We have an order from a prosthetics clinic that fits one arm to one person at a time. Their client lost his left arm at the shoulder and works at a bench. They need a trial arm with an electric gripper and wrist, and after him about 24 like it a year. They send a plaster cast, two amplified skin electrodes and 25 mm webbing. The fitter wants to see where the socket presses. The wrist must be 50 mm across and the elbow connection 70 mm, to suit their other kit.

It should swing about 40° as he walks, stay forward when he works, and lift 15° sideways for dressing. The elbow should bend from within 20° of straight to at least 130° and hold wherever he leaves it. Rate the locked elbow for 70 N m, with its upper end held. The whole arm has to hold 2 kg in the gripper and take a 50 N push up or down at the finger tips. Grip at least 140 N, open at least 85 mm, full stroke in 0.7 s. If the battery dies he must keep hold of what he has, and still be able to let go. From shoulder to elbow it's 275 mm, give or take 10; from elbow to closed finger tips 450, give or take 15. It goes through a jacket sleeve, so 90 mm across at most, and under 3 kg. Indoor use, with sweat but no washing.

I'd like to build it for €9,000 including bought units. We have the usual orthopaedic workshop: lamination, silicone, leather, vacuum forming, machine tools, sheet metal, welding and printers. Outside we can get moulding, castings, gear cutting, heat treatment, grinding, plating and circuit boards.

# The design

**What reaches the shoulder**

I let the upper arm stay 24° ahead of vertical for bench work. With the forearm level, the load then sits 273 × sin 24° + 450 = 561 mm ahead of the shoulder. There 2 kg make 11 N m and a 50 N push 28 N m. With about 6 N m for the arm's own weight, the shoulder has to hold 45 N m. At the elbow the push alone is 50 N × 0.45 m = 22 N m, upward or downward. The 70 N m rating is separate and ends at the elbow's upper connection.

**Which joints deserve a motor**

A powered elbow that lifts 2 kg at 60°/s needs 9 N m × 1.05 rad/s = 9 W before losses. That is more than a 7.4 V, 1 A supply gives, so it would add a larger battery and a reducer to an arm that hangs from the ribs. I keep the motors for wrist and grip, and leave shoulder and elbow mechanical. The price is that he raises a heavy object with his trunk or other hand, then locks the elbow.

**A shoulder that swings and stays forward**

The swing ring runs on a 30 × 42 × 10 double-row bearing round a steel hub. A pin in a slot limits it to 45°, from 14° back to 31° forward. A friction brake that holds 45 N m would also stop the free swing, so I use a sprung latch pin.

The pin acts at 14.5 mm radius, so 45 N m put 3.1 kN on it. A spigot on the hub's axis takes the reaction in the same hardened block. Without it, that force would have to return through the sideways hinge and the bearing. The hole is a keyhole: the arm sinks back 7° from its stop and the pin's head goes under a lip. To free it, he swings to the stop and lifts the arm 14° sideways. No second cord is needed.

Three 5 mm dowels pass the moment to the socket's band: 45 N m / (3 × 10.5 mm) = 1.43 kN each, or 143 MPa on its 2 mm thickness.

**An elbow that holds where he leaves it**

A toothed lock holds only in steps. With 72 teeth of module 0.5, 22 N m already load the roots to about 590 MPa; 70 N m would bring about 1,900 and strip them. A two-faced dry disc of 15 mm mean radius needs 70 / (2 × 0.3 × 0.015) = 7.8 kN of clamping, too much to release by a cord.

A wrap spring tightens itself. Its 4 × 0.75 mm wire has 12 turns on the drum and five on a fixed hub. At 70 N m it bears 70 / 0.019 m / 3 mm² = 1,230 MPa. It slips when the forearm rises, so the small ratchet takes the 22 N m upward. One cord opens both, and a cam track holds them open until the next firm pull.

Dowels carry the lock's torque at each joint. The two in the turntable stand 17 mm apart and take 4.1 kN each, 210 MPa in shear.

A compression spring in the forearm balances part of its weight: 2.1 N/mm on a 19 mm crank gives about 2.3 N m. A finger wheel adjusts it.

**Fast jaws that don't let go**

The slow gear gives 0.95 N m. At full jaw speed the screw turns about 15 times a second, so one ratio for both would need about 90 W. A bought motor with a two-speed automatic gearbox closes fast and then squeezes.

It turns an M6 screw whose 3.4° lead angle holds the grip without current. The screw's nut moves a rack between two geared jaws: about 12.8 N m on each 80 mm jaw is 160 N. Guide links keep the fingers parallel. For a dead battery, a lever turns an eccentric under one guide link; the finger falls back, and a hand wheel opens the jaws.

The gripper tilts by hand against bronze washers set to 3.1 N m, where 2 kg at 120 mm ask 2.4. It comes off only while two catches are pressed.

**Metal for load, prints for shape**

The socket is 3.5 mm clear PETG, vacuum-formed over the cast, so the fitter sees the skin. A laminate would hide it.

Eighteen plastic shapes are printed. At an assumed €4,000 a mould they would cost €72,000, or €3,000 an arm in the first year: a third of the budget. Printing also lets upper arm length follow the client. ASA serves the elbow, forearm and fingers, and resin most of the gripper's covers.

The loads go round the plastic where they can. A hardened steel bar enters the upper arm, a 6 mm aluminium spine runs through the forearm, and a strut leads from it into the wrist ring. The upper arm shell is the main exception: it is solid PETG with a 10.8 mm floor under the bar. Most structural pieces are milled or laser-cut 7075. Most steel pieces that wear are hardened, and several are ground where they run or fit closely.

**Leads past six moving joints**

The battery and main switch sit in the upper arm. Four cores pass the elbow near its axis. Upper arm rotation stops at ±85°, so the leads that pass it can't wind up. The wrist turns endlessly on a bought rotator with a coaxial slip ring. One controller reads both muscles and runs one motor at a time. The switch connects the pack either to the arm or to the charger, so a charger never reaches the electrodes.

**Building and opening it**

The shoulder is built round its hub and posted to the socket. The elbow grows on the spine: drum, balancer, axle, inner cheek, then the lock built aside on its outer cheek. Shells and wrist follow. The gripper is built separately and clicks in. The lower arm is tried on the bench, then clamped to the upper arm by two screws. Forearm covers and gripper covers unscrew for service.

**Against the brief**

- Swing 45°, sideways lift 20°, elbow 15° to 145°: met.
- Staying forward: the latch stops the arm from dropping below 24°, but an upward push can still lift it 7° to its stop. To be tested at 45 N m.
- Seeing where the socket presses: met, except where the band, anchor plate, straps, electrodes and tape cover it.
- Wrist 50 mm, elbow connection 70 mm, webbing 25 mm: met as sizes. The fit with the clinic's other kit is to be tested.
- Shoulder to elbow 273 mm, elbow to closed tips 457 mm, about 83 mm at the widest, over the cord's guide: met.
- Mass: 2.57 kg by estimate, to be weighed. The changes called for below are not in it, and have less than 0.43 kg between them.
- Grip: 160 N by calculation, to be tested. Opening 95 mm: met. Full stroke 38° at 68°/s, 0.56 s: to be tested under load.
- Elbow at 70 N m: to be tested, because the lock depends on the friction of greased steel. Upward, the locked forearm can rise up to 5° before the ratchet catches, so holding wherever he leaves it is missed in that direction. The ratchet is sized for the push's 22 N m: if the clinic means the 70 N m upward too, that is missed, because it would strip the teeth. A second wrap spring, wound the other way, would have to replace the ratchet in either case. The clinic has yet to say whether 5° will do and which way the 70 N m act.
- Holding 2 kg: to be tested with the gripper straight, but missed with it tilted 45°: there the load twists the wrist with 1.7 N m. The rotator is estimated at 0.6 N m, 1.5 at peak, so it can't turn 2 kg there. The wrist needs a brake that yields only to its motor and holds the load and a push together: 70 N × 0.12 m × sin 45° = 5.9 N m.
- A 50 N push: missed when the tilt axis lies level, because the gripper tilts at 26 N. With that axis upright and the gripper straight it goes on to the elbow and shoulder, still to be tested. The tilt needs a toothed lock for load and push, 70 N × 0.12 m = 8.4 N m, and will then move in steps.
- Dead battery: the screw keeps the grip and the lever frees it, with an estimated 36 N at full grip. To be tested.
- Indoor use with sweat: missed as drawn. The electronics, motors and gears are not sealed: the boards need a protective coating, and the motors and gears need seals.
- €9,000: not costed. The parts list and the outside work must be priced before release. Printing without moulds and bought drives serve it.

One weakness stays open: a sideways push of 33 N at the tips slips the upper arm's friction band, which holds about 15 N m. With the upper arm latched ahead and the forearm sideways, the load and a downward push twist it with 70 N × 0.45 m × sin 24° = 12.8 N m, and the forearm's weight adds to that: to be tested. Only about 2.2 N m are left for that weight, so its share must be worked out first. If it takes more, the band needs a firmer clamp or a lock.

Two dangers must go. With the forearm turned fully sideways, the load plus a push brings the printed shell to its limit and can stretch the socket's post holes. The steel bar must run on to the elbow collar, and the band needs more posts, their number to be worked out. Near the face the balancer outweighs the forearm, so an opened elbow tends to rise. A damper must slow it, sized against the balancer's 2.3 N m; he will then bend the elbow more slowly.

The model that follows has none of these changes yet. All of them hold up its release:

1. Upper arm and socket: draw them, then load them with the forearm sideways, also with the upper arm latched ahead, and watch whether the friction band slips.
2. Elbow: settle the 5° and the 70 N m with the clinic, draw the second wrap spring if it is needed, then find room for the damping and time the rise.
3. Wrist and tilt: draw both, then try them with 2 kg and 50 N.
4. Sweat and cost: draw the seals, specify the boards' coating, then price the arm.

design.py (build123d, millimetres) builds the pieces and their assembly, and ends with product, the parts list, where each made piece names the folder of its shop programs. Its other words: bodies: what moves as one, the first standing still; joins: how the copies of a body hold; joints: a tree, each at 0 in the pose drawn; stops: copies that meet at the end of a range; loops: pins that close a linkage; couples: gears, screws, belts and cables; followers: pushed along until they touch; springs: their two ends; cables: drawn only; order: each copy with the way it comes from, and how far; show: about six seconds of the product at work; stands: false if it is held, hung or bolted down; mounted: what a wall, door or bench holds; pushed: stays until it is moved on; yearly: how many are made in a year; spec: the ratings, loads, sizes and flows of such a product; drives: what moves each axis; tools: tool points with their payload; unit: two parts of one bought reducer or screw; harnesses: wires and cables with their ends, holds and runs, cut to length; tolerances: datums, sizes and fits that matter, by piece. Part 1 of 5:

FILE: design.py
"""Left arm prosthesis at shoulder level, as set up for a trial fitting."""

import math
from bisect import bisect
from collections import namedtuple
from functools import cache
from itertools import accumulate

from build123d import *


# ---------------------------------------------------------------- skeleton
SHOULDER_AT = (94.5, 22, 302)
LEAN, SEAT_TURN = 6, -6  # how the fitter has set the shoulder on the socket
SWUNG_BACK, TURNED_IN, FLEXED, ROLLED, JAW_OPEN = 14, 6, 106.5, -2, 14
UPPER_ARM, ELBOW_AHEAD, FOREARM, WRIST_TO_HUB = 273, 7, 287, 43
SWING_RANGE, ABDUCTION_RANGE, TURN_RANGE, FLEX_RANGE, TILT_RANGE = 45, 20, 85, (15, 145), 45
JAW_PIVOT, JAW_LENGTH, JAW_SHUT, OPENING = (-4, 20), 80, 6, 95
JAW_WIDE = math.degrees(math.asin(math.sin(math.radians(JAW_SHUT)) + OPENING / 2 / JAW_LENGTH))

TRUNK = Pos(0, 185, 62) * Rot(0, 0, 15) * Rot(90, 0, 0)  # x to the back, y up, z out of the left side
SHOULDER = Pos(SHOULDER_AT) * Rot(90 - LEAN, 0, 0)  # z along the swing axis
SEAT = SHOULDER * Rot(0, 0, SEAT_TURN)
SWING = SHOULDER * Rot(0, 0, SWUNG_BACK)
UPPER = SWING * Rot(-90, 0, 0) * Pos(0, 0, -UPPER_ARM)  # z up the arm from the elbow's level, y toward the ribs
TURN = UPPER * Rot(0, 0, -TURNED_IN)
ELBOW = TURN * Pos(-ELBOW_AHEAD, 0, 0)
SIDE = ELBOW * Rot(90, 0, 0)  # z outward along the elbow axis
FORE = ELBOW * Rot(0, FLEXED - 90, 0) * Rot(0, 0, 180)  # x to the wrist, y outward
SPINE = FORE * Rot(90, 0, 0)  # z inward along the elbow axis
WRIST = FORE * Pos(FOREARM, 0, 0) * Rot(0, 90, 0)  # z out of the wrist face, x down
PLUG = WRIST * Rot(0, 0, ROLLED)
GRIP = FORE * Pos(FOREARM + WRIST_TO_HUB, 0, 0) * Rot(ROLLED, 0, 0)  # z along the tilt axis

# ---------------------------------------------------------------- features
PX, NX, PY, NY, PZ, NZ = (1, 0, 0), (-1, 0, 0), (0, 1, 0), (0, -1, 0), (0, 0, 1), (0, 0, -1)
ADD, CUT, KEEP = Mode.ADD, Mode.SUBTRACT, Mode.INTERSECT
BOTH = (1, -1)
FLIP = Rot(180, 0, 0)
PITCH = {2: 0.4, 2.5: 0.45, 3: 0.5, 4: 0.7, 5: 0.8, 6: 1, 9: 0.75, 12: 1}
SEAT_PRESS = 0.008  # ball bearings: m5 shafts, N7 bores; dowel pins: m6
PIN_UNDER = 0.01  # a pressed pin's hole is reamed so much under size: 0.018 tight, twice what pin and reamer scatter
DOWEL_D = 4
SINK = {3: 6.72, 4: 8.96, 5: 11.2}  # ISO 10642 heads
BEVEL, BEVEL_OFF = 0.8, 0.5  # edges that show, and how far beside them the chamfer mill's tip runs

# kind: drill, flat (a flat bottom), ream or tap; sink: the mouth's diameter at 90 degrees
Bore = namedtuple("Bore", "at way d depth kind sink through", defaults=("drill", 0, True))


def polar(r, degrees):
    return r * math.cos(math.radians(degrees)), r * math.sin(math.radians(degrees))


def facing(at, way):
    """The place of a screw, pin or insert that goes in at `at`, along `way`."""
    return Plane(Vector(at), z_dir=-Vector(way)).location


def outline(corners):
    """A face from corners (x, y) or (x, y, radius)."""
    points, path = [Vector(c[0], c[1]) for c in corners], []
    for k, (corner, p) in enumerate(zip(corners, points)):
        a, b = (points[k - 1] - p).normalized(), (points[(k + 1) % len(points)] - p).normalized()
        if len(corner) > 2:
            half = math.acos(a.dot(b)) / 2
            leg = corner[2] / math.tan(half)
            path.append((p + a * leg, p + (a + b).normalized() * corner[2] * (1 / math.sin(half) - 1), p + b * leg))
        else:
            path.append((p,))
    edges = [Edge.make_three_point_arc(*c) for c in path if len(c) > 1]
    edges += [Edge.make_line(path[k - 1][-1], c[0]) for k, c in enumerate(path) if (path[k - 1][-1] - c[0]).length > 1e-6]
    face = Face(Wire(edges))
    return face if face.normal_at().Z > 0 else -face


def mirrored(half, axis):
    """Corners that are symmetric about the x or the y axis."""
    return [*half, *(((c[0], -c[1]) if axis == "x" else (-c[0], c[1])) + tuple(c[2:]) for c in half[::-1])]


def prism(face, low, high, plane=Plane.XY, mode=ADD):
    """Extrudes a face, or a list of corners, from low to high along the plane's normal."""
    face = outline(face) if isinstance(face, list) else face
    extrude(plane.offset(low) * face, high - low, dir=plane.z_dir, mode=mode)


def block(xs, ys, zs, mode=ADD):
    with Locations([tuple((a + b) / 2 for a, b in (xs, ys, zs))]):
        Box(*(abs(b - a) for a, b in (xs, ys, zs)), mode=mode)


def rod(at, way, d, length, mode=ADD):
    add(Solid.make_cylinder(d / 2, length, Plane(Vector(at), z_dir=way)), mode=mode)


def spun(profile, place=Location(), mode=ADD):
    """Revolves corners (radius, z) about z."""
    revolve(place * (Plane.XZ * outline(profile)), Axis.Z.located(place), mode=mode)


def drilled_depth(hole):
    """How deep the drill's full diameter goes ahead of a tap or reamer in a blind hole."""
    return hole.depth + {"tap": 2 * PITCH.get(hole.d, 0), "ream": 0.8}.get(hole.kind, 0)


def drill(holes):
    for h in holes:
        r, lead = h.d / 2, (h.sink - h.d) / 2
        mouth = [(0, 0.3), (h.sink / 2 + 0.3, 0.3), (r, -lead)] if h.sink else [(0, 0.3), (r, 0.3)]
        end = h.depth + 0.3 * h.through
        core = (h.d - PITCH[h.d]) / 2 if h.kind == "tap" else r - 0.1
        deep = end if h.through else drilled_depth(h)
        floor = [(core, -end), (core, -deep)] if deep > end else []
        spun([*mouth, (r, -end), *floor, (0, -deep)], facing(h.at, h.way), CUT)


def arc_slot(radius, start, end, width):
    with BuildSketch() as slot:
        SlotArc(Edge.make_three_point_arc(polar(radius, start), polar(radius, (start + end) / 2), polar(radius, end)), width)
    return slot.sketch


def pin_track(radius, start, end, pin, play=0.2):
    """An arc slot whose ends stop a pin at these two angles."""
    short = math.degrees(play / 2 / radius)
    return arc_slot(radius, start + short, end - short, pin + play)


def stroke(points, width):
    """A line of that width through the points, with round ends and corners."""
    with BuildSketch() as line:
        for a, b in zip(map(Vector, points), map(Vector, points[1:])):
            with Locations((a + b) / 2):
                SlotCenterToCenter((b - a).length, width, rotation=math.degrees(math.atan2((b - a).Y, (b - a).X)))
    return line.sketch


def bevel(plan, top, end_y, size=BEVEL):
    """Chamfers the edge of a flat top as far as end_y, where the cutter runs out."""
    with BuildPart(mode=Mode.PRIVATE) as core:
        prism(plan, top - 5, top)
        chamfer(core.edges().group_by(Axis.Z)[-1], size)
    add(Solid.make_box(100, 100, size, Plane((-50, end_y - 100, top - size))) - core.part, mode=CUT)
    half = max(v.X for v in (core.part - Solid.make_box(100, 100, 50, Plane((-50, end_y - 100, 0)))).vertices() if abs(v.Y - end_y) < 1e-3)
    for s in BOTH:
        spun([(0, -size - BEVEL_OFF), (size + BEVEL_OFF + 0.1, 0.1), (0, 0.1)], Pos(s * (half + BEVEL_OFF), end_y, top) * Rot(0, 0, 90 - 90 * s), CUT)


def tube(bore, outside, low, high, edge=0.0):
    r, big = bore / 2, outside / 2
    if not edge:
        return [(r, low), (big, low), (big, high), (r, high)]
    return [(r, low), (big - edge, low), (big, low + edge), (big, high - edge), (big - edge, high), (r, high)]


def turned(profile, holes=()):
    with BuildPart() as piece:
        spun(profile)
        drill(holes)
    return piece.part


PRESSURE_ANGLE = math.radians(20)


def toothed(module, teeth, backlash):
    """The face of an involute wheel that has a tooth on the x axis."""
    pitch = module * teeth / 2
    base, root, tip = pitch * math.cos(PRESSURE_ANGLE), pitch - 1.25 * module, pitch + module
    foot, involute = max(base, root), lambda r: math.degrees(math.tan(a := math.acos(min(base / r, 1))) - a)
    half = lambda r: math.degrees((math.pi * module / 2 - backlash) / 2 / pitch) + involute(pitch) - involute(r)
    with BuildSketch() as wheel:
        with BuildLine():
            for k in range(teeth):
                a = k * 360 / teeth
                for s in BOTH:
                    if foot > root:
                        Line(polar(root, a + s * half(foot)), polar(foot, a + s * half(foot)))
                    ThreePointArc(*(polar(r, a + s * half(r)) for r in (foot, pitch, tip)))
                ThreePointArc(polar(tip, a - half(tip)), polar(tip, a), polar(tip, a + half(tip)))
                Line(polar(root, a + half(foot)), polar(root, a + 360 / teeth - half(foot)))
        make_face()
    return wheel.face()


def rack_gap(module, line, way=1):
    """The gap between two teeth of a rack whose pitch line lies at that y; way: along y, where the teeth point."""
    return outline(mirrored([(math.pi * module / 4 + h * math.tan(PRESSURE_ANGLE), line + way * h) for h in (-1.25 * module, 1.2 * module)], "y"))


# A bent strip. steps: (straight run, bend angle, inner radius, slant of the bend line), then the last run.
# The run numbered `base` lies on z = 0 and starts at x = 0.
Strip = namedtuple("Strip", "width t base steps last")
Fold = namedtuple("Fold", "start end angle radius slant k")


def folds(strip):
    """The bend zones in the flat, and the x of the flat's two ends."""
    zones, x = [], 0
    for run, angle, radius, slant in strip.steps:
        k = 0.38 if radius <= strip.t else 0.43 if radius <= 3 * strip.t else 0.5
        span = math.radians(abs(angle)) * (radius + k * strip.t) / math.cos(math.radians(slant))
        zones.append(Fold(x + run, x + run + span, angle, radius, slant, k))
        x += run + span
    zero = zones[strip.base - 1].end if strip.base else 0
    return [z._replace(start=z.start - zero, end=z.end - zero) for z in zones], -zero, x + strip.last - zero


def bent(strip, zone, share=1.0):
    """Takes the flat to where it lies after that share of a bend."""
    across, line = Vector(*polar(1, -zone.slant)), Vector(*polar(1, 90 - zone.slant))
    centre = Vector(zone.start, 0, strip.t + zone.radius if zone.angle > 0 else -zone.radius)
    allowance = (zone.end - zone.start) * across.X
    return Pos(centre) * Location((0, 0, 0), tuple(line), -zone.angle * share) * Pos(-centre - across * allowance * share)


def runs(strip):
    """The place of each straight run."""
    places = list(accumulate((bent(strip, z) for z in folds(strip)[0]), lambda a, b: a * b, initial=Location()))
    return [places[strip.base].inverse() * p for p in places]


def on_strip(strip, x):
    """The place on the bent strip's underside that lies at x in the flat."""
    return runs(strip)[sum(z.end <= x for z in folds(strip)[0])] * Pos(x, 0, 0)


def fold(strip):
    zones, first, last = folds(strip)
    edge = lambda x, slant: [(x + s * strip.width / 2 * math.tan(math.radians(slant)), s * strip.width / 2) for s in BOTH]
    starts = [edge(first, 0), *(edge(z.end, z.slant) for z in zones)]
    ends = [*(edge(z.start, z.slant) for z in zones), edge(last, 0)]
    for place, a, b, zone in zip(runs(strip), starts, ends, [*zones, None]):
        prism([*a, *b[::-1]], 0, strip.t, Plane(place))
        if zone:
            count = 4 + int(abs(zone.angle) / 15)
            cuts = [(k / count, edge(zone.start + (zone.end - zone.start) * k / count, zone.slant)) for k in range(count + 1)]
            sections = [place * bent(strip, zone, f) * Wire.make_polygon([(*p, 0), (*q, 0), (*q, strip.t), (*p, strip.t)]) for f, (p, q) in cuts]
            if zone.slant:
                add(Solid.make_loft(sections))
            else:
                up = zone.angle > 0
                axis = Axis((zone.start, 0, strip.t + zone.radius if up else -zone.radius), NY if up else PY)
                revolve(Face(sections[0]), axis.located(place), abs(zone.angle))


# Bent wire. steps: ("feed", length), ("turn", degrees) or ("bend", degrees, radius); a coil's bend adds its pitch and preload.
WireForm = namedtuple("WireForm", "d start heading toward steps")


def wind(form):
    at, heading, toward, edges = Vector(form.start), Vector(form.heading), Vector(form.toward), []
    for word, size, *more in form.steps:
        if word == "feed":
            edges.append(Edge.make_line(at, at + heading * size))
            at += heading * size
        elif word == "turn":
            toward = toward.rotate(Axis((0, 0, 0), heading), size)
        else:
            axis, centre = Axis((0, 0, 0), heading.cross(toward)), at + toward * more[0]
            point = lambda a: centre - toward.rotate(axis, a) * more[0]
            edges.append(Edge.make_three_point_arc(at, point(size / 2), point(size)))
            at, heading, toward = point(size), heading.rotate(axis, size), toward.rotate(axis, size)
    sweep(Face(Wire.make_circle(form.d / 2, Plane(Vector(form.start), z_dir=form.heading))), Wire(edges))


def section(x, half, low, high, n):
    """A full oval across X: n is 2 for an ellipse and more for a squarer one."""
    mid, power = (low + high) / 2, lambda v: math.copysign(abs(v) ** (2 / n), v)
    fine = [Vector(x, half * power(math.sin(k * math.pi / 400)), mid - (high - mid) * power(math.cos(k * math.pi / 400))) for k in range(801)]
    run = [0, *accumulate((b - a).length for a, b in zip(fine, fine[1:]))]
    spots = [(bisect(run, s := run[-1] * k / 24) - 1, s) for k in range(24)]
    points = [fine[i] + (fine[i + 1] - fine[i]) * ((s - run[i]) / (run[i + 1] - run[i])) for i, s in spots]
    return Wire([Edge.make_spline(points, periodic=True, parameters=list(range(25)))])


def even(rows, count):
    """Rows at even steps, on curves that pass through the given ones and never overshoot them."""
    steps = [math.hypot(b[0] - a[0], max(abs(v - u) for u, v in zip(a[1:4], b[1:4]))) for a, b in zip(rows, rows[1:])]
    rates = [[(v - u) / h for u, v in zip(a, b)] for a, b, h in zip(rows, rows[1:], steps)]
    slopes = [rates[0], *([2 * p * q / (p + q) if p * q > 0 else 0 for p, q in zip(a, b)] for a, b in zip(rates, rates[1:])), rates[-1]]
    out = []
    for i in range(count):
        s, k = i * sum(steps) / (count - 1), 0
        while k < len(steps) - 1 and s > steps[k]:
            s, k = s - steps[k], k + 1
        t, h = s / steps[k], steps[k]
        out.append([(1 + 2 * t) * (1 - t) ** 2 * a + t * (1 - t) ** 2 * h * p + t * t * (3 - 2 * t) * b + t * t * (t - 1) * h * q
                    for a, b, p, q in zip(rows[k], rows[k + 1], slopes[k], slopes[k + 1])])
    return out


def body(rows, count=36):
    """A smooth solid along X through rows (x, half width, bottom, top, n)."""
    return Solid.make_loft([section(*r) for r in even(rows, count)])


# ---------------------------------------------------------------- socket, band and straps
SOCKET_WALL = 3.5
CAST = [
    [(-82, -22, -8), (-63, -20, 41), (-20, -18, 90), (55, -17, 118), (112, -18, 96), (137, -20, 47), (144, -22, -8)],
    [(-80, 50, -8), (-61, 50, 41), (-19, 50, 91), (57, 50, 120), (118, 50, 98), (145, 50, 48), (152, 50, -8)],
    [(-78, 120, -8), (-59, 120, 42), (-17, 120, 93), (58, 120, 125), (124, 120, 102), (155, 120, 50), (164, 120, -8)],
    [(-71, 187, -8), (-50, 184, 47), (-10, 181, 99), (58, 180, 132), (129, 181, 111), (162, 184, 56), (173, 187, -8)],
    [(-56, 252, -8), (-36, 243, 54), (-3, 236, 118), (52, 233, 158), (117, 236, 138), (157, 243, 65), (170, 252, -8)],
    [(-28, 305, -8), (-10, 292, 52), (18, 283, 108), (60, 281, 141), (117, 285, 125), (148, 296, 63), (160, 308, -8)],
    [(10, 338, -8), (24, 326, 38), (44, 315, 80), (72, 312, 103), (112, 315, 92), (135, 326, 46), (144, 338, -8)],
    [(42, 356, -8), (50, 349, 16), (61, 342, 37), (78, 339, 48), (101, 341, 42), (114, 349, 18), (121, 357, -8)],
]


@cache
def cast_face():
    """The model's skin, which is the socket's inside."""
    def finer(points, count):
        p = [Vector(q) for q in points]
        return Edge.make_spline(p, [p[1] - p[0], p[-1] - p[-2]]).positions([k / count for k in range(count + 1)])
    columns = [finer(column, 18) for column in zip(*CAST)]
    arches = [finer(row[::-1], 18) for row in zip(*columns)]
    return Face.make_surface_from_array_of_points(arches, tol=0.4, min_deg=4, max_deg=5)


# Trim lines: how the shell is tilted under the cutter, the line, corners that close it in the scrap, and the cut's floor
Trim = namedtuple("Trim", "tilt line back floor")
TRIMS = [
    Trim((70, 0, 0), [(10, 8), (56, 11), (92, 27), (124, 49), (148, 76), (168, 112)], [(168, 135), (10, 135)], 225),
    Trim((15, 30, 0), [(-46, -22), (-54, 3), (-57, 19), (-52, 35), (-36, 43), (-12, 43), (14, 45), (30, 56), (38, 77), (36, 98), (24, 122), (2, 141),
                       (-22, 153), (-32, 166), (-24, 186), (-12, 203), (4, 212), (27, 220), (55, 234), (73, 251), (86, 272), (98, 290), (104, 325)],
         [(-120, 325), (-120, -22)], -5),
    Trim((0, 0, 0), [(22, 60, 26), (25, 150, 50), (66, 172, 30), (104, 150, 45), (104, 62, 40)], [], 90),  # the window: corners and radii
    Trim((0, 0, 0), [(-90, 24), (-61, 13), (-30, 8), (-2, 12), (27, 20), (52, 24), (80, 23), (108, 19.5)], [(108, -20), (-90, -20)], 0),
    Trim((0, -55, 0), [(-40, 19), (-18, 20.3), (30, 18), (100, 16)], [(100, -20), (-40, -20)], 90),
]
BAND = Strip(40, 2, 2, [(33, 16, 8, -21), (39.6, -54, 8, 0), (57, -70, 8, 0), (36.4, 18, 8, -2)], 24)
BAND_AT, BAND_RIVETS = (-31, 2, -4), [(-69.5, 0), (-56, 0), (113, 7), (125, 7)]
BAND_PLACE = SEAT * Pos(BAND_AT)
BAND_CORNERS = [[(-85, -14), (-74, 12), (-59, 21), (-85, 21)], [(112, -21), (133, -11), (133, -21)], [(112, 21), (133, 21), (133, 14)]]  # snipped off
RIVET_HOLE, POST_HOLE, PATCH, WEB, WEB_T, STRAP_RIVET, BUCKLE_BARS = 4.2, 5.2, 0.3, 25, 1.5, 12, 33
ANCHORS = [Strip(WEB, WEB_T, 0, [(16, 12, 20, 0), (run, 190, WEB_T, 0)], 17) for run in (30, 17)]
ANCHOR_PLACES = [Pos(-32.6, 121.1, 271) * Rot(0, 0, -50.3) * Rot(82.9, 0, 219) * Pos(-STRAP_RIVET, 0, 0),
                 Pos(-58, 135, 101.7) * Rot(0, 0, -51) * Rot(88.8, 0, 168) * Pos(-STRAP_RIVET, 0, 0)]
BUCKLE_PLACES = [p * runs(s)[1] * Pos(folds(s)[0][1].start + BUCKLE_BARS / 2, 0, 0) for p, s in zip(ANCHOR_PLACES, ANCHORS)]
# Free tail, up from under the ladder lock's lip and round its bar, then round the chest to the socket's back
LADDER = lambda run: [(run, -45, WEB_T, 0), (2.3, 225, WEB_T, 0)]
CHEST_STRAPS = [Strip(WEB, WEB_T, 3, [(24, 12, 40, 20), *LADDER(57.5), (25, -96, 110, -18), (14, -105, 100, 28), (43.9, -71.3, 110, -35.4)], 45),
                Strip(WEB, WEB_T, 3, [(31, 24, 40, -8), *LADDER(60.5), (25, -116, 110, 2), (56, -76, 100, -14), (51.4, -34.6, 110, 15.4)], 81)]
CHEST_PLACES = [p * Pos(BUCKLE_BARS / 2, 0, 0) for p in BUCKLE_PLACES]
BAND_SEATS = [BAND_PLACE * on_strip(BAND, x) * Pos(0, y, 0) for x, y in BAND_RIVETS]
FRONT_SEATS = [p * Pos(STRAP_RIVET, 0, 0) for p in ANCHOR_PLACES]
BACK_SEATS = [p * on_strip(s, folds(s)[2] - STRAP_RIVET) for p, s in zip(CHEST_PLACES, CHEST_STRAPS)]
# One electrode lies on the outer end of the chest muscle and one on the back muscle at the tip of the shoulder blade; rubber grommets let them follow the skin, and let them out again
ELECTRODES = [Pos(61, 46.9, 303.5) * Rot(0, 0, -20) * Rot(82, 0, 0), Pos(167.5, 151.8, 204.8) * Rot(0, 0, 78.5) * Rot(99, 0, 45)]
ELECTRODE_D, ELECTRODE_HOLE, GROMMET_LIP, ELECTRODE_SOCKET = 12, 16, 1.5, (0, 13.5, 4.5)
SOCKET_HOLES = [Bore(tuple((p := Plane(TRUNK.inverse() * seat)).origin), tuple(-p.z_dir), d, SOCKET_WALL + 2)
                for seats, d in ((BAND_SEATS, POST_HOLE), (FRONT_SEATS + BACK_SEATS, RIVET_HOLE), (ELECTRODES, ELECTRODE_HOLE)) for seat in seats]
PATCHES = [[(-7, 202), (26, 198), (14, 176), (9, 153), (-24, 159), (-28, 167), (-19, 187)],
           [(-49, 32), (-35, 40), (-11, 16), (-8, -7), (-51, 5)],
           [(31, 194), (84, 188), (87, 179), (27, 184)],
           [(159, 193), (174, 203), (175, 194), (163, 184)],
           [(124, 6), (124, 12), (129, 21), (137, 23), (137, 9)]]


def socket_blank():
    return Solid.thicken(cast_face(), SOCKET_WALL)


def trim_face(trim):
    if not trim.back:
        return outline(trim.line)
    with BuildSketch() as scrap:
        with BuildLine():
            Spline(*trim.line)
            Polyline(trim.line[-1], *trim.back, trim.line[0])
        make_face()
    return scrap.sketch.face()


def make_socket():
    with BuildPart() as socket:
        add(socket_blank())
        block((-120, 220), (-5, 335), (0, 200), KEEP)
        for trim in TRIMS:
            prism(trim_face(trim), trim.floor, 400, Plane(Rot(*trim.tilt).inverse()), CUT)
        drill(SOCKET_HOLES)
    return socket.part


def patch(number):
    """White cloth tape on the socket."""
    with BuildPart() as tape:
        add(Solid.thicken(cast_face(), SOCKET_WALL + PATCH))
        prism(PATCHES[number], 0, 300, Plane(Rot(*TRIMS[1].tilt).inverse()), KEEP)
    skin = max(tape.faces().sort_by(SortBy.AREA)[-2:], key=lambda f: f.center().Z)
    with BuildPart() as tape:
        add(Solid.thicken(skin, -PATCH))
        drill([h._replace(at=tuple(Vector(h.at) - Vector(h.way))) for h in SOCKET_HOLES[4:6]])
    return tape.part


def strip_piece(strip, holes, corners=()):
    """holes: (x, y, diameter) in the flat; corners: what is cut off its two end runs."""
    with BuildPart() as piece:
        fold(strip)
        for corner in corners:
            prism(corner, -1, strip.t + 1, Plane(runs(strip)[0 if corner[0][0] < 0 else -1]), CUT)
        for x, y, d in holes:
            spot = Plane(on_strip(strip, x) * Pos(0, y, 0))
            drill([Bore(spot.origin, spot.z_dir, d, strip.t)])
    return piece.part


# The arm, 2 kg and a push of 50 N turn the latched shoulder with 45 N m: each of the hub's three dowels passes 1.43 kN to the band, at 143 MPa
HUB_SCREWS, HUB_DOWELS = ([polar(10.5, first + a) for a in (0, 120, 240)] for first in (30, 90))
HUB_DOWEL, HUB_DOWEL_IN = (5, 12), 7.3
BAND_DOWEL_HOLES = [(x - BAND_AT[0], y - BAND_AT[1], HUB_DOWEL[0] + 0.03) for x, y in HUB_DOWELS]
BAND_HOLES = [*((*p, POST_HOLE) for p in BAND_RIVETS), *((x - BAND_AT[0], y - BAND_AT[1], 4.5) for x, y in HUB_SCREWS)]
ANCHOR_HOLES = [(STRAP_RIVET, 0, RIVET_HOLE)]
CHEST_HOLES = [[(folds(s)[2] - STRAP_RIVET, 0, RIVET_HOLE)] for s in CHEST_STRAPS]


def make_mounting_band():
    return strip_piece(BAND, BAND_HOLES + BAND_DOWEL_HOLES, BAND_CORNERS)


BACKING_D, BACKING_T = 36, 4
BACKING_HOLES = [Bore((*p, BACKING_T), NZ, HUB_DOWEL[0] + 0.5, 0.8, through=False) for p in HUB_DOWELS]


def make_backing_plate():
    """Behind the band, it keeps the hub's screws from dishing it and shuts the dowels in"""
    with BuildPart() as plate:
        with BuildSketch():
            Circle(BACKING_D / 2)
            with Locations(*HUB_SCREWS):
                Circle(4.5 / 2, mode=CUT)
        extrude(amount=BACKING_T)
        for hole in BACKING_HOLES:
            spun([(0, 0), (hole.d / 2, 0), (hole.d / 2, -hole.depth), (0, -hole.depth - 0.3 * hole.d)], Pos(hole.at), CUT)
    return plate.part


def make_upper_anchor_strap():
    return strip_piece(ANCHORS[0], ANCHOR_HOLES)


def make_lower_anchor_strap():
    return strip_piece(ANCHORS[1], ANCHOR_HOLES)


def make_upper_chest_strap():
    return strip_piece(CHEST_STRAPS[0], CHEST_HOLES[0])


def make_lower_chest_strap():
    return strip_piece(CHEST_STRAPS[1], CHEST_HOLES[1])


def buckle_frame(start, end):
    """A length of the frame of a release buckle for 25 mm webbing."""
    prism(mirrored([(-21.5, 15.5, 3), (1.5, 18, 30), (24.5, 15.5, 3)], "x"), -0.5, 6)
    for s, window in zip(BOTH, ((12, 21.4), (-23, -12))):
        block(window, (-WEB / 2 - 0.5, WEB / 2 + 0.5), (-1, 7), CUT)
        rod((s * BUCKLE_BARS / 2, -14, 2 * WEB_T), PY, 2 * WEB_T - 0.04, 28)
    block((start, end), (-20, 20), (-1, 7), KEEP)


def make_buckle():
    """Pressing its plate frees the tongue."""
    with BuildPart() as buckle:
        buckle_frame(-23, 8)
        prism(mirrored([(-9, 14, 2), (12.5, 14, 2)], "x"), 6, 9)
        chamfer(buckle.edges().group_by(Axis.Z)[-1], 1)
        block((-8, 8), (-11, 11), (1, 4.6), CUT)
        block((-6, 0), (-6, 6), (4.6, 6.4), CUT)
    return buckle.part


def make_buckle_tongue():
    """Its lip pinches the strap's tail on the loaded run, the harder the more that is pulled."""
    with BuildPart() as tongue:
        buckle_frame(8.2, 26)
        block((21, 26), (-WEB / 2 - 0.5, WEB / 2 + 0.5), (-1, 2 * WEB_T - 0.15), CUT)
        block((-7.5, 8.2), (-10.8, 10.8), (1.2, 4.4))
        prism([(-5.5, 4.4), (-0.1, 4.4), (-0.1, 6.2)], -5.8, 5.8, Plane.XZ)
    return tongue.part


RIVET_UNDER = (0.5, 0.2, 0.35, 0.9, 0.6, 0.6, 0.3, 0.3)  # what tape and the socket's curve add to the grip of each binding post and rivet
POST_BARREL, POST_THREAD = 5, 6  # the band's screws hold by 4.6 to 5.3 of M4 thread; the arm and its load pull the worst with 400 N


def make_band_post():
    return turned([(0, 2), (2.9, 2, 2.9), (5.75, 0.7), (5.75, 0), (2.5, 0), (2.5, -POST_BARREL), (2, -POST_BARREL), (2, POST_THREAD - POST_BARREL), (0, POST_THREAD - POST_BARREL)])


def make_band_screw():
    with BuildPart() as fastener:
        spun([(0, -1.3), (3.5, -1.3), (4.5, -0.4), (4.5, 0), (2, 0), (2, POST_THREAD - 0.4), (1.6, POST_THREAD), (0, POST_THREAD)])
        recess(0.7, 2.5, 2)
    return fastener.part


def make_rivet():
    """The stem of a two-part tubular rivet, with a smooth flat head; 2.4 or more of it are set in the cap."""
    return turned([(0, -0.8), (3, -0.8), (4, -0.3), (4, 0), (2, 0), (2, 8), (0, 8)])


def make_rivet_cap():
    return turned([(0, 3.6), (2.2, 3.6, 2), (3.5, 2), (3.5, 0), (2, 0), (2, 2.8), (0, 2.8)])


CHARGING_PLUG = Pos(119, 52, 371.5) * Rot(0, -114, 0)
TIE_MOUNT = Pos(108.4, 50.4, 281.4) * Rot(0, 0, 20) * Rot(112, 0, 0)


def make_tie_mount():
    with BuildPart() as mount:
        block((-5, 5), (-5, 5), (0, 1))
        block((-2, 2), (-3.5, 3.5), (1, 3.5))
        block((-3, 3), (-1.6, 1.6), (1, 2.4), CUT)
    return mount.part


def make_charging_plug():
    with BuildPart() as plug:
        prism(mirrored([(1.6, -2.6, 1.2), (1.6, 2.6, 1.2)], "y"), 0, 10)
        prism(mirrored([(2.1, -3.1, 1.2), (2.1, 3.1, 1.2)], "y"), 10, 20)
        block((-1.3, 1.3), (-2.5, 2.5), (20, 40))
        block((-0.5, 0.5), (2.5, 3.2), (30, 40))  # its key
        for y in (-1.27, 1.27):
            block((-1.4, 1.4), (y - 0.6, y + 0.6), (31, 35), CUT)
            rod((0, y, 40), NZ, 1, 4, CUT)
    return plug.part


def make_electrode():
    skin = -SOCKET_WALL - GROMMET_LIP - 0.6
    with BuildPart() as electrode:
        prism(mirrored([(9, -13.5, 4), (9, 13.5, 4)], "y"), GROMMET_LIP, GROMMET_LIP + 6)
        fillet(electrode.edges().group_by(Axis.Z)[-1], 1.2)
        rod((0, 0, skin), PZ, ELECTRODE_D, GROMMET_LIP - skin)
        for y in (-3.5, 0, 3.5):
            block((-3.5, 3.5), (y - 1, y + 1), (skin - 0.6, skin))
        with Locations(ELECTRODE_SOCKET):
            Box(4.3, 5.4, 3, mode=CUT)
    return electrode.part


def make_electrode_grommet():
    bore, groove, lip, inside = ELECTRODE_D / 2 - 0.2, ELECTRODE_HOLE / 2, ELECTRODE_HOLE / 2 + 2, -SOCKET_WALL - 0.5
    return turned([(bore, GROMMET_LIP), (lip, GROMMET_LIP, 1), (lip, 0), (groove, 0), (groove, inside), (groove + 1, inside), (groove + 1, inside - 0.4),
                   (groove - 0.2, inside - GROMMET_LIP), (bore, inside - GROMMET_LIP)])


# ---------------------------------------------------------------- shoulder: z outward from the anchor plate, y up
PLATE_T, STRAP_CENTRE, STRAP_SPREAD, STRAP_W, STRAP_REACH, STRAP_PITCH = 2, 16, 55, 20.5, 119, 16
STRAP_SPOTS = [[Vector(0, STRAP_CENTRE) + Vector(polar(STRAP_REACH - k * STRAP_PITCH, 90 + s * STRAP_SPREAD)) for s in BOTH] for k in range(5)]
SWING_STOP, STOP_D = (27.5, 100), 5  # a pin in the ring runs in a slot of the plate
ANCHOR_PLATE_HOLES = [*(Bore((p.X, p.Y, PLATE_T), NZ, 1.2, PLATE_T) for pair in STRAP_SPOTS[3:] for p in pair),
                      *(Bore((*p, PLATE_T), NZ, HUB_DOWEL[0] + 0.03, PLATE_T, "ream") for p in HUB_DOWELS)]
SWING_BEARING = (30, 42, 10)  # 3806: its two rows bear 21 mm apart, so 20 N m of tilt load each with 950 N of its 2.9 kN
RING_R, RING_LOW, RING_TOP, RING_SEAT, HUB_TOP, HUB_SHOULDER = 24, 0.5, 12, 1.6, 16, 16.7
HINGE_Y, HINGE_D, EAR_IN, EAR_OUT, EAR_TOP, EAR_FLOOR = 30.5, 5, 11.75, 18, 17.6, 6
LINK_HALF, LINK_TOP, LINK_UNDER, FOOT_TOP, FOOT_LOW = 11, 29, 22, 22.3, 16  # the link is thick enough to take the arm's moment past its pockets to the latch block
# The latch pin drops into a keyhole of the hub at the forward stop. The arm sinks back to LATCHED, where the pin's head lies under the keyhole's lip,
# so no load can lift the arm sideways off its latch. To free it the wearer swings it to the stop again, and there 14 degrees of abduction draw the pin out.
# 45 N m are 3.1 kN on the pin: 350 MPa of bending in its neck, 430 MPa on the lip and 450 MPa at the block's edge, all of them hardened
LATCHED, LATCH_R, LATCH_ANGLE, LATCH_D, LATCH_NECK, LATCH_HEAD, LATCH_LIP, LATCH_FLOOR = 38, 14.5, 105, 6.5, 5, 1, 1.7, 4.2
LATCH_PLAY = 0.4  # between the pin's head and the lip
LATCH_STROKE, LATCH_ROOM, KEYHOLE_D, UNDERCUT = LATCH_LIP + LATCH_HEAD + LATCH_PLAY, (7.6, 3.9), 7.6, (LATCH_D + 0.5, LATCH_HEAD + LATCH_PLAY + 0.1)
LATCH = polar(LATCH_R, LATCH_ANGLE)
KEYHOLE = [polar(LATCH_R, LATCH_ANGLE + SWUNG_BACK - SEAT_TURN - swing) for swing in (SWING_RANGE, LATCHED)]
KEYHOLE_FLOOR = HUB_TOP - LATCH_LIP - UNDERCUT[1]
# A greased spigot on the hub's axis stands in a slot of the latch block. Pin and spigot hold the latched arm as a couple, which passes neither hinge nor bearing.
# The slot clears the spigot while the arm swings free, and is long enough to lift off it
SPIGOT_SLOT_W, SPIGOT_SLOT_ENDS, SPIGOT_PLAY, SPIGOT_ROOT, SPIGOT_LEAD = 8.5, [(0, 0.2), (0, -1.2)], 0.3, 0.8, 0.5
SPIGOT_R, SPIGOT_TOP = (SPIGOT_SLOT_W - SPIGOT_PLAY) / 2, LINK_UNDER - 0.5
LATCH_DOWEL, LATCH_DOWELS, LATCH_DOWEL_IN = (6, 8), [(4, 13.5), (5, -8.5)], 3.3  # they pass the arm's moment from the link to the block
LINK_SCREWS = [(8, 4), (-13.5, 5)]  # y and thread
FOOT_SCREWS = [(s * 6.5, -34) for s in BOTH]
FOOT_DOWELS = [(s * 9.5, -27.3) for s in BOTH]  # they pass the arm's fore-and-aft moment to the bar, 190 MPa at 45 N m


def make_anchor_plate():
    with BuildPart() as plate:
        with BuildSketch() as flat:
            Circle(RING_R - 0.5)
            for s, end in zip(BOTH, STRAP_SPOTS[0]):
                with Locations((end + Vector(0, STRAP_CENTRE)) / 2):
                    SlotCenterToCenter(STRAP_REACH, STRAP_W, rotation=90 + s * STRAP_SPREAD)
            fillet([v for v in flat.vertices() if math.hypot(v.X, v.Y) < RING_R], 10)
            fillet([v for v in flat.vertices() if abs(v.X) < 1 and v.Y > 0], 20)
            rear = SWING_STOP[1] + SWUNG_BACK - SEAT_TURN
            add(pin_track(SWING_STOP[0], rear - SWING_RANGE, rear, STOP_D, 0.4), mode=CUT)
            with Locations(*(p for pair in STRAP_SPOTS[:3] for p in pair), *HUB_SCREWS):
                Circle(4.5 / 2, mode=CUT)
        extrude(amount=PLATE_T)
        drill(ANCHOR_PLATE_HOLES)
    return plate.part


HUB_SEAT = (SWING_BEARING[0] / 2, RING_SEAT + SWING_BEARING[2])
HUB = [(0, 9), (6, 9), (6, 0.1), (HUB_SEAT[0] - 0.5, 0.1), (HUB_SEAT[0], 0.6), HUB_SEAT, (HUB_SHOULDER, HUB_SEAT[1]), (HUB_SHOULDER, RING_TOP), (19.4, RING_TOP), (19.4, HUB_TOP - 0.8),
       (18.6, HUB_TOP), (SPIGOT_R, HUB_TOP, SPIGOT_ROOT), (SPIGOT_R, SPIGOT_TOP - SPIGOT_LEAD), (SPIGOT_R - SPIGOT_LEAD, SPIGOT_TOP), (0, SPIGOT_TOP)]
HUB_HOLES = [*(Bore((x, y, 0.1), PZ, 4, 9.5, "tap", through=False) for x, y in HUB_SCREWS),
             *(Bore((x, y, 0.1), PZ, HUB_DOWEL[0] - PIN_UNDER, HUB_DOWEL_IN + 0.2, "ream", through=False) for x, y in HUB_DOWELS),
             Bore((*KEYHOLE[0], HUB_TOP), NZ, KEYHOLE_D, HUB_TOP - KEYHOLE_FLOOR, "flat", through=False)]
HUB_SPACER = tube(SWING_BEARING[0] + 0.1, 2 * HUB_SHOULDER, 0, RING_SEAT)
LATCH_SHANK, LATCH_COLLAR = LATCH_D / 2 - 0.02, (LATCH_ROOM[0] / 2 - 0.12, LINK_UNDER + LATCH_STROKE - HUB_TOP)
LATCH_GROOVE, LATCH_LENGTH = (LATCH_NECK / 2, LATCH_HEAD, LATCH_STROKE + 0.15), LATCH_COLLAR[1] + 0.6
LATCH_PIN = [(0, 0), (LATCH_SHANK - 0.25, 0), (LATCH_SHANK, 0.25), (LATCH_SHANK, LATCH_HEAD), LATCH_GROOVE[:2], LATCH_GROOVE[::2], (LATCH_SHANK, LATCH_GROOVE[2]),
             (LATCH_SHANK, LATCH_COLLAR[1]), LATCH_COLLAR, (LATCH_COLLAR[0], LATCH_LENGTH), (1.6, LATCH_LENGTH), (1.6, LATCH_FLOOR), (0, LATCH_FLOOR)]
HINGE_AXLE = tube(0, HINGE_D - 0.04, -EAR_OUT, EAR_OUT, 0.4)
# The wave washer keeps the bush on the rear ear. Under the latch's load it lets the link slide along the axle until the block bears on the spigot
HINGE_BUSH = tube(HINGE_D, 7.03, -LINK_HALF, EAR_IN - 0.05, 0.3)


def make_shoulder_hub():
    with BuildPart() as hub:
        spun(HUB)
        drill(HUB_HOLES)
        prism(stroke(KEYHOLE, LATCH_NECK + 0.1), KEYHOLE_FLOOR, HUB_TOP, mode=CUT)
        prism(stroke(KEYHOLE, UNDERCUT[0]), KEYHOLE_FLOOR, HUB_TOP - LATCH_LIP, mode=CUT)
    return hub.part


def make_hub_spacer():
    return turned(HUB_SPACER)


def make_latch_pin():
    return turned(LATCH_PIN)


def make_hinge_axle():
    return turned(HINGE_AXLE)


def make_hinge_bush():
    return turned(HINGE_BUSH)


EAR_SCREWS = [(s * 15, HINGE_Y, EAR_TOP) for s in BOTH]
RING_HOLES = [*(Bore(p, NZ, 3, 4, "tap", through=False) for p in EAR_SCREWS), Bore((EAR_OUT, HINGE_Y, RING_TOP), NX, HINGE_D, 2 * EAR_OUT, "ream"),
              Bore((*polar(*SWING_STOP), RING_LOW), PZ, STOP_D - PIN_UNDER, EAR_FLOOR - RING_LOW, "ream")]


def ring_plan():
    with BuildSketch() as plan:
        Circle(RING_R)
        add(outline(mirrored([(14, -33, 6), (14, 0), (EAR_OUT, 0), (EAR_OUT, HINGE_Y + 5, 3)], "y")))
        fillet([v for v in plan.vertices() if abs(math.hypot(v.X, v.Y) - RING_R) < 0.01 and abs(v.Y) > 5], 14)
    return plan.sketch.face()


EAR_SIDE = [(19.5, RING_TOP, 6), (HINGE_Y - 3.5, EAR_TOP, 4), (HINGE_Y + 5, EAR_TOP, 3), (HINGE_Y + 5, RING_TOP)]  # the ears blend into the ring's face
RING_BEVEL, LINK_BEVELS = (RING_TOP, 14), [(LINK_TOP, 30), (FOOT_TOP, -32.5)]  # height, and the y at which it ends


def make_swing_ring():
    with BuildPart() as ring:
        prism(ring_plan(), RING_LOW, EAR_TOP)
        prism([(-40, 20), (-40, RING_TOP), *EAR_SIDE, (40, RING_TOP), (40, 20)], -30, 30, Plane.YZ, CUT)
        block((-EAR_IN, EAR_IN), (0, 40), (RING_TOP, 20), CUT)
        prism(mirrored([(EAR_IN, RING_R, 1.6), (EAR_IN, 40)], "y"), EAR_FLOOR, 20, mode=CUT)
        rod((0, 0, 0), PZ, SWING_BEARING[1] - 2, RING_TOP, CUT)
        rod((0, 0, RING_SEAT), PZ, SWING_BEARING[1] - SEAT_PRESS, RING_TOP - RING_SEAT, CUT)
        bevel(ring_plan(), *RING_BEVEL)
        drill(RING_HOLES)
    return ring.part


# The heel lies flat on the floor between the ears at full abduction
HEEL = [tuple(Vector(HINGE_Y, RING_TOP) + Vector(y, EAR_FLOOR - RING_TOP).rotate(Axis.Z, ABDUCTION_RANGE))[:2] for y in (2.5, 4.5)]
LINK_SIDE = [(25.7, 7, 4.5), *HEEL, (36, 22, 6), (21, LINK_TOP, 20), (-20, LINK_TOP, 0.5), (-22, 24.8, 2.6), (-27.5, 24.8, 0.5), (-29, FOOT_TOP, 2.6),
             (-42, FOOT_TOP), (-42, FOOT_LOW), (-21, FOOT_LOW), (-21, LINK_UNDER, 2.6), (20, LINK_UNDER, 2.6), (25.7, 17, 2.6)]
LINK_PLAN = mirrored([(14, -41, 7), (14, -19, 4), (10, -12, 8), (10, 14, 30), (LINK_HALF, 22, 30), (LINK_HALF, 38)], "y")
LINK_HOLES = [*(Bore((0, y, LINK_TOP), NZ, d + 0.5, LINK_TOP - LINK_UNDER, sink=SINK[d]) for y, d in LINK_SCREWS),
              *(Bore((x, y, FOOT_TOP), NZ, 4.5, FOOT_TOP - FOOT_LOW, sink=SINK[4]) for x, y in FOOT_SCREWS),
              *(Bore((*p, FOOT_LOW), PZ, DOWEL_D - PIN_UNDER, 4.4, "ream", through=False) for p in FOOT_DOWELS),
              Bore((*LATCH, LINK_UNDER), PZ, *LATCH_ROOM, "flat", through=False),
              *(Bore((*p, LINK_UNDER), PZ, LATCH_DOWEL[0] + 0.05, LATCH_DOWEL_IN + 0.3, "flat", through=False) for p in LATCH_DOWELS),
              Bore((LINK_HALF, HINGE_Y, RING_TOP), NX, 7, 2 * LINK_HALF, "ream")]


def make_abduction_link():
    with BuildPart() as link:
        prism(LINK_SIDE, -15, 15, Plane.YZ)
        prism(LINK_PLAN, 0, 30, mode=KEEP)
        for edge in LINK_BEVELS:
            bevel(LINK_PLAN, *edge)
        drill(LINK_HOLES)
    return link.part


BLOCK_LOW = HUB_TOP + 0.3
LATCH_BLOCK_HOLES = [*(Bore((0, y, LINK_UNDER), NZ, d, LINK_UNDER - BLOCK_LOW, "tap") for y, d in LINK_SCREWS),
                     *(Bore((*p, LINK_UNDER), NZ, d, LINK_UNDER - BLOCK_LOW) for p, d in ((LATCH, LATCH_D), *((p, LATCH_DOWEL[0] - PIN_UNDER) for p in LATCH_DOWELS)))]

def make_latch_block():
    with BuildPart() as latch:
        prism(mirrored([(5.5, -18.3, 3), (12.5, -13, 5), (12.5, 14.5, 5), (8.5, 19, 3)], "y"), BLOCK_LOW, LINK_UNDER)
        prism(stroke(SPIGOT_SLOT_ENDS, SPIGOT_SLOT_W), BLOCK_LOW, LINK_UNDER, mode=CUT)
        chamfer(latch.faces().sort_by(Axis.Z)[0].inner_wires()[0].edges(), SPIGOT_LEAD)
        drill(LATCH_BLOCK_HOLES)
    return latch.part


# wire, outside diameter, active coils, free length, fitted length
Coil = namedtuple("Coil", "wire outer coils free fitted")
LATCH_SPRING = Coil(0.3, 3, 9, 12, LINK_UNDER + LATCH_ROOM[1] - HUB_TOP - LATCH_FLOOR)


def coil(spring):
    return turned(tube(spring.outer - 2 * spring.wire, spring.outer, 0, spring.fitted))


def make_latch_spring():
    return coil(LATCH_SPRING)


# ---------------------------------------------------------------- upper arm: z up from the elbow's level
BAR_TOP, BAR_KINK = -22.5, 35
BAR = Strip(28, FOOT_LOW - RING_TOP, 0, [(19.5, BAR_KINK, 6, 0), (14.5, -BAR_KINK, 6, 0)], 81)
BAR_PLACE = SWING * Pos(0, BAR_TOP, RING_TOP) * Rot(0, 0, -90)
BAR_SHIFT = runs(BAR)[2].position
BAR_FACE = RING_TOP + BAR_SHIFT.Z + BAR.t
SHELL_SCREWS = (178, 140)
BAR_HOLES = [*((BAR_TOP - y, x, 4) for x, y in FOOT_SCREWS), *((UPPER_ARM + BAR_TOP - z - BAR_SHIFT.X, -1.5, 4) for z in SHELL_SCREWS)]
BAR_DOWEL_HOLES = [(BAR_TOP - y, x, DOWEL_D + 0.03) for x, y in FOOT_DOWELS]
BAND_LOW, BAND_TOP, BAND_R, NECK_R, FLANGE_R, FLANGE_T = 46.5, 56, 35, 25, 27.5, 2.7
TABLE = (BAND_LOW + BAND_TOP) / 2  # where the collar turns on the turntable
SHELL_LOW, SHELL_TOP, SHELL_WALL, COLLAR_R, COLLAR_TOP = BAND_TOP + 0.3, 218, 2.4, 32.5, 72
SHELL_ROWS = [(35.2, SHELL_LOW), (36.2, 80), (38, 110), (39, 135), (38.6, 170), (38.2, 205), (37, 226)]  # radius, height
SHELL_SEAT, SWITCH_Z, SWITCH_FACE, SWITCH_HOLE, BATTERY_Z, BATTERY_FACE = 38, 118, 37.5, 20.2, (112, 182), 32.5
SWITCH_WAY = Vector(polar(1, 190))
# A pad makes up for the wall that the switch's hole takes, and a slot in it lets the barbs spring out
SWITCH_SIDE, SWITCH_PAD, SWITCH_PAD_Z, SWITCH_PAD_HALF = Plane((0, 0, 0), -SWITCH_WAY, Vector(PZ).cross(SWITCH_WAY)), 32, (96, 134), 20
BARB_SLOT, BARB_SLOT_HALF = mirrored([(2 - SWITCH_FACE, 12), (-SWITCH_PAD, 15.5)], "x"), 2
TIE_BRIDGES = [Rot(0, 0, a) * Pos(r, 0, z) for r, a, z in ((31, 145, 86), (31, -35, 90), (32.5, -35, 202))]
# The cord's eye is bolted through a boss of the shell: a pull of 55 N loads it with 70 N, which are 10 MPa under its collar
GUIDE_SEAT, GUIDE_WALL = Rot(0, 0, 210) * Pos(38.7, 0, 137.5) * Rot(0, 90, 0), 3.5
GUIDE_PLACE = UPPER * GUIDE_SEAT
CORD_GUIDE = [(0, -8.5), (1.15, -8.5), (1.5, -8.15), (1.5, 0), (3, 0), (3, 0.8), (2.5, 0.8), (2.5, 4.6), (1.9, 5.2), (0, 5.2)]  # M3
EYE_THREAD, EYE_HOLES = (CORD_GUIDE[0][1], -1.5), [Bore((s * 2.5, 0, 2.7), (-s, 0, 0), 2.4, 2.5, sink=3.4) for s in BOTH]
# The bar lies in a channel of the solid shell, whose rails take the fore-and-aft moment. Its thick floor runs out into the wall on both sides, and takes the twist
# of the friction band and the moment of a forearm that is turned sideways. The screws seat on steel sleeves, so creep doesn't slacken them
SEAT_T, CHANNEL_Z, CHANNEL_HALF = SHELL_SEAT - BAR_FACE, (108, 220), 30
RAIL_FACE, RAIL_SIDE, RAIL_LEAD = BAR_FACE - BAR.t, BAR.width / 2 + 0.1, 0.6
SHELL_SLEEVE = [(2.15, -SEAT_T), (3.05, -SEAT_T), (3.45, 0.4 - SEAT_T), (3.45, 0), (5.5, 0), (5.5, 0.7), (5.2, 1), (2.15, 1)]


def make_upper_arm_bar():
    return strip_piece(BAR, BAR_HOLES + BAR_DOWEL_HOLES)


def make_shell_sleeve():
    return turned(SHELL_SLEEVE)


def shell_skin(out, low=SHELL_LOW):
    with BuildPart() as skin:
        with BuildSketch(Plane.XZ):
            with BuildLine():
                side = Spline(*((r + out, z) for r, z in SHELL_ROWS))
                Polyline(side @ 1, (0, SHELL_ROWS[-1][1]), (0, SHELL_LOW), side @ 0)
            make_face()
        revolve()
        block((-50, 50), (-50, 50), (low, 230), KEEP)
    return skin.part


def wall_pad(face, low, high):
    """The side view of a flat pad inside the shell, whose ends run out at 45 degrees."""
    rise = SHELL_SEAT - face
    return [(-SHELL_SEAT, low), (-face, low + rise), (-face, high - rise), (-SHELL_SEAT, high)]


def make_upper_arm_shell():
    with BuildPart() as room:
        add(shell_skin(-SHELL_WALL, COLLAR_TOP))
        rod((0, 0, SHELL_LOW), PZ, 2 * COLLAR_R + 0.3, 20)
        prism(wall_pad(BAR_FACE, *CHANNEL_Z), -CHANNEL_HALF, CHANNEL_HALF, Plane.YZ, CUT)
        for s in BOTH:
            prism(wall_pad(RAIL_FACE, *CHANNEL_Z), *sorted((s * RAIL_SIDE, s * CHANNEL_HALF)), Plane.YZ, CUT)
        prism(mirrored([(RAIL_SIDE, -RAIL_FACE - RAIL_LEAD), (RAIL_SIDE + RAIL_LEAD, -RAIL_FACE)], "y"), *CHANNEL_Z)
        prism(wall_pad(SWITCH_PAD, *SWITCH_PAD_Z), -SWITCH_PAD_HALF, SWITCH_PAD_HALF, SWITCH_SIDE, CUT)
        prism(Pos(0, SWITCH_Z) * outline(BARB_SLOT), -BARB_SLOT_HALF, BARB_SLOT_HALF, SWITCH_SIDE)
        prism([(38, BATTERY_Z[0] - 14), (27, BATTERY_Z[0] - 2), (27, BATTERY_Z[0]), (BATTERY_FACE, BATTERY_Z[0]), (BATTERY_FACE, BATTERY_Z[1]), (38, BATTERY_Z[1])],
              -12, 12, Plane.YZ, CUT)  # shelf of the battery
    with BuildPart() as shell:
        add(shell_skin(0))
        add(room.part, mode=CUT)
        spun([(0, -GUIDE_WALL), (5.5, -GUIDE_WALL), (3.5 + GUIDE_WALL, -1.5), (0, -1.5)], GUIDE_SEAT)
        for bridge in TIE_BRIDGES:
            prism([(4.5, -8), (0, -3.5), (0, 3.5), (4.5, 3.5)], -2, 2, Plane(bridge * Plane.XZ.location))
            prism(mirrored([(1.5, 1.7), (3, 1.7)], "x"), -2, 2, Plane(bridge * Plane.XZ.location), CUT)
        split(bisect_by=Plane((0, 0, SHELL_TOP), z_dir=(-0.03, 0.08, 1)), keep=Keep.BOTTOM)
        for z in SHELL_SCREWS:
            drill([Bore((-1.5, -40, z), PY, 7.1, 40 - BAR_FACE), Bore((-1.5, -40, z), PY, 11.5, 40 - SHELL_SEAT, "flat", through=False)])
        drill([Bore((-3, -40, z), PY, d, 40 - BAR_FACE) for z, d in ((207, 3.5), (170, 3))])
        rod(SWITCH_WAY * 30 + Vector(0, 0, SWITCH_Z), SWITCH_WAY, SWITCH_HOLE, 12, CUT)
        rod(SWITCH_WAY * SWITCH_FACE + Vector(0, 0, SWITCH_Z), SWITCH_WAY, 24, 3, CUT)
        spun([(0, -GUIDE_WALL - 1), (1.65, -GUIDE_WALL - 1), (1.65, 0), (4, 0), (4, 1), (0, 1)], GUIDE_SEAT, CUT)
    return shell.part


def make_elbow_tape():
    with BuildPart() as tape:
        add(shell_skin(0.6, SHELL_LOW + 0.7))
        add(shell_skin(0.02), mode=CUT)
        prism([(-40, 50), (6, 50), (6, 57), (26, 63), (40, 61), (40, 113), (27, 114), (26, 109), (-40, 96)], -45, 45, Plane.XZ, KEEP)
    return tape.part


def make_battery():
    with BuildPart() as pack:
        prism(mirrored([(16, -16, 4), (16, 0, 4)], "y"), 0, BATTERY_Z[1] - BATTERY_Z[0])
    return pack.part


def make_main_switch():
    with BuildPart() as switch:
        spun([(0, 3.5), (6, 3.2), (8.5, 2), (10.5, 1.8), (11.5, 0.8), (11.5, 0), (10.05, 0), (10.05, -5), (9, -6), (9, -13), (0, -13)])
        prism(mirrored([(10.6, -2.1), (9.9, -4.8)], "y"), -1.5, 1.5, Plane.XZ)  # its two barbs
    return switch.part


def make_cord_guide():
    return turned(CORD_GUIDE, EYE_HOLES)


COLLAR = [(18.5, TABLE), (FLANGE_R - 0.4, TABLE), (FLANGE_R, TABLE + 0.4), (FLANGE_R, TABLE + FLANGE_T), (NECK_R, TABLE + FLANGE_T), (NECK_R, SHELL_LOW),
          (COLLAR_R, SHELL_LOW), (COLLAR_R, COLLAR_TOP - 0.6), (COLLAR_R - 0.6, COLLAR_TOP), (31, COLLAR_TOP), (31, SHELL_LOW + 2.5), (18.5, SHELL_LOW + 2.5)]
TURN_STOP_R, TURN_TRACK = 21.5, 3.3


def make_elbow_collar():
    with BuildPart() as collar:
        spun(COLLAR)
        prism(pin_track(TURN_STOP_R, -TURN_RANGE, TURN_RANGE, 3), TABLE, TABLE + TURN_TRACK, mode=CUT)
    return collar.part


# ---------------------------------------------------------------- elbow
CHEEK_IN, CHEEK_T, CHEEK_TOP, TABLE_LOW = 21, 5, 44, 35
CHEEK_OUT = CHEEK_IN + CHEEK_T
# Two dowels in each joint from the turntable to the wrist strut carry the lock's torque, so that none slips on its screws
CHEEK_ROW = 39.5
CHEEK_SCREWS, CHEEK_DOWELS = [(0, 1), (8, -1), (-8, -1)], (8.5, -8.5)  # x, and for a screw 1 in the outer cheek or -1 in the inner
SLIT, CLAMP_R, CLAMP_SEAT = 1, 31.3, 8
BAND_PLACE_1 = TURN * Rot(0, 0, 2)
TABLE_BOARD, TABLE_BOARD_AT, TABLE_BOARD_HOLES = (26, 18), (0, -2.5), [(-10.2, -6.2), (10.2, 6.2)]
BOARD_T, BOARD_LIFT, BOARD_CORNER = 1, 1.5, 2
LEAD_HOLE_Y = 13.5
TURNTABLE = [(0, TABLE_LOW + 9), (9, TABLE_LOW + 9), (9, TABLE_LOW), (NECK_R - 0.5, TABLE_LOW), (NECK_R, TABLE_LOW + 0.5), (NECK_R, TABLE - FLANGE_T),
             (FLANGE_R, TABLE - FLANGE_T), (FLANGE_R, TABLE - 0.4), (FLANGE_R - 0.4, TABLE), (0, TABLE)]
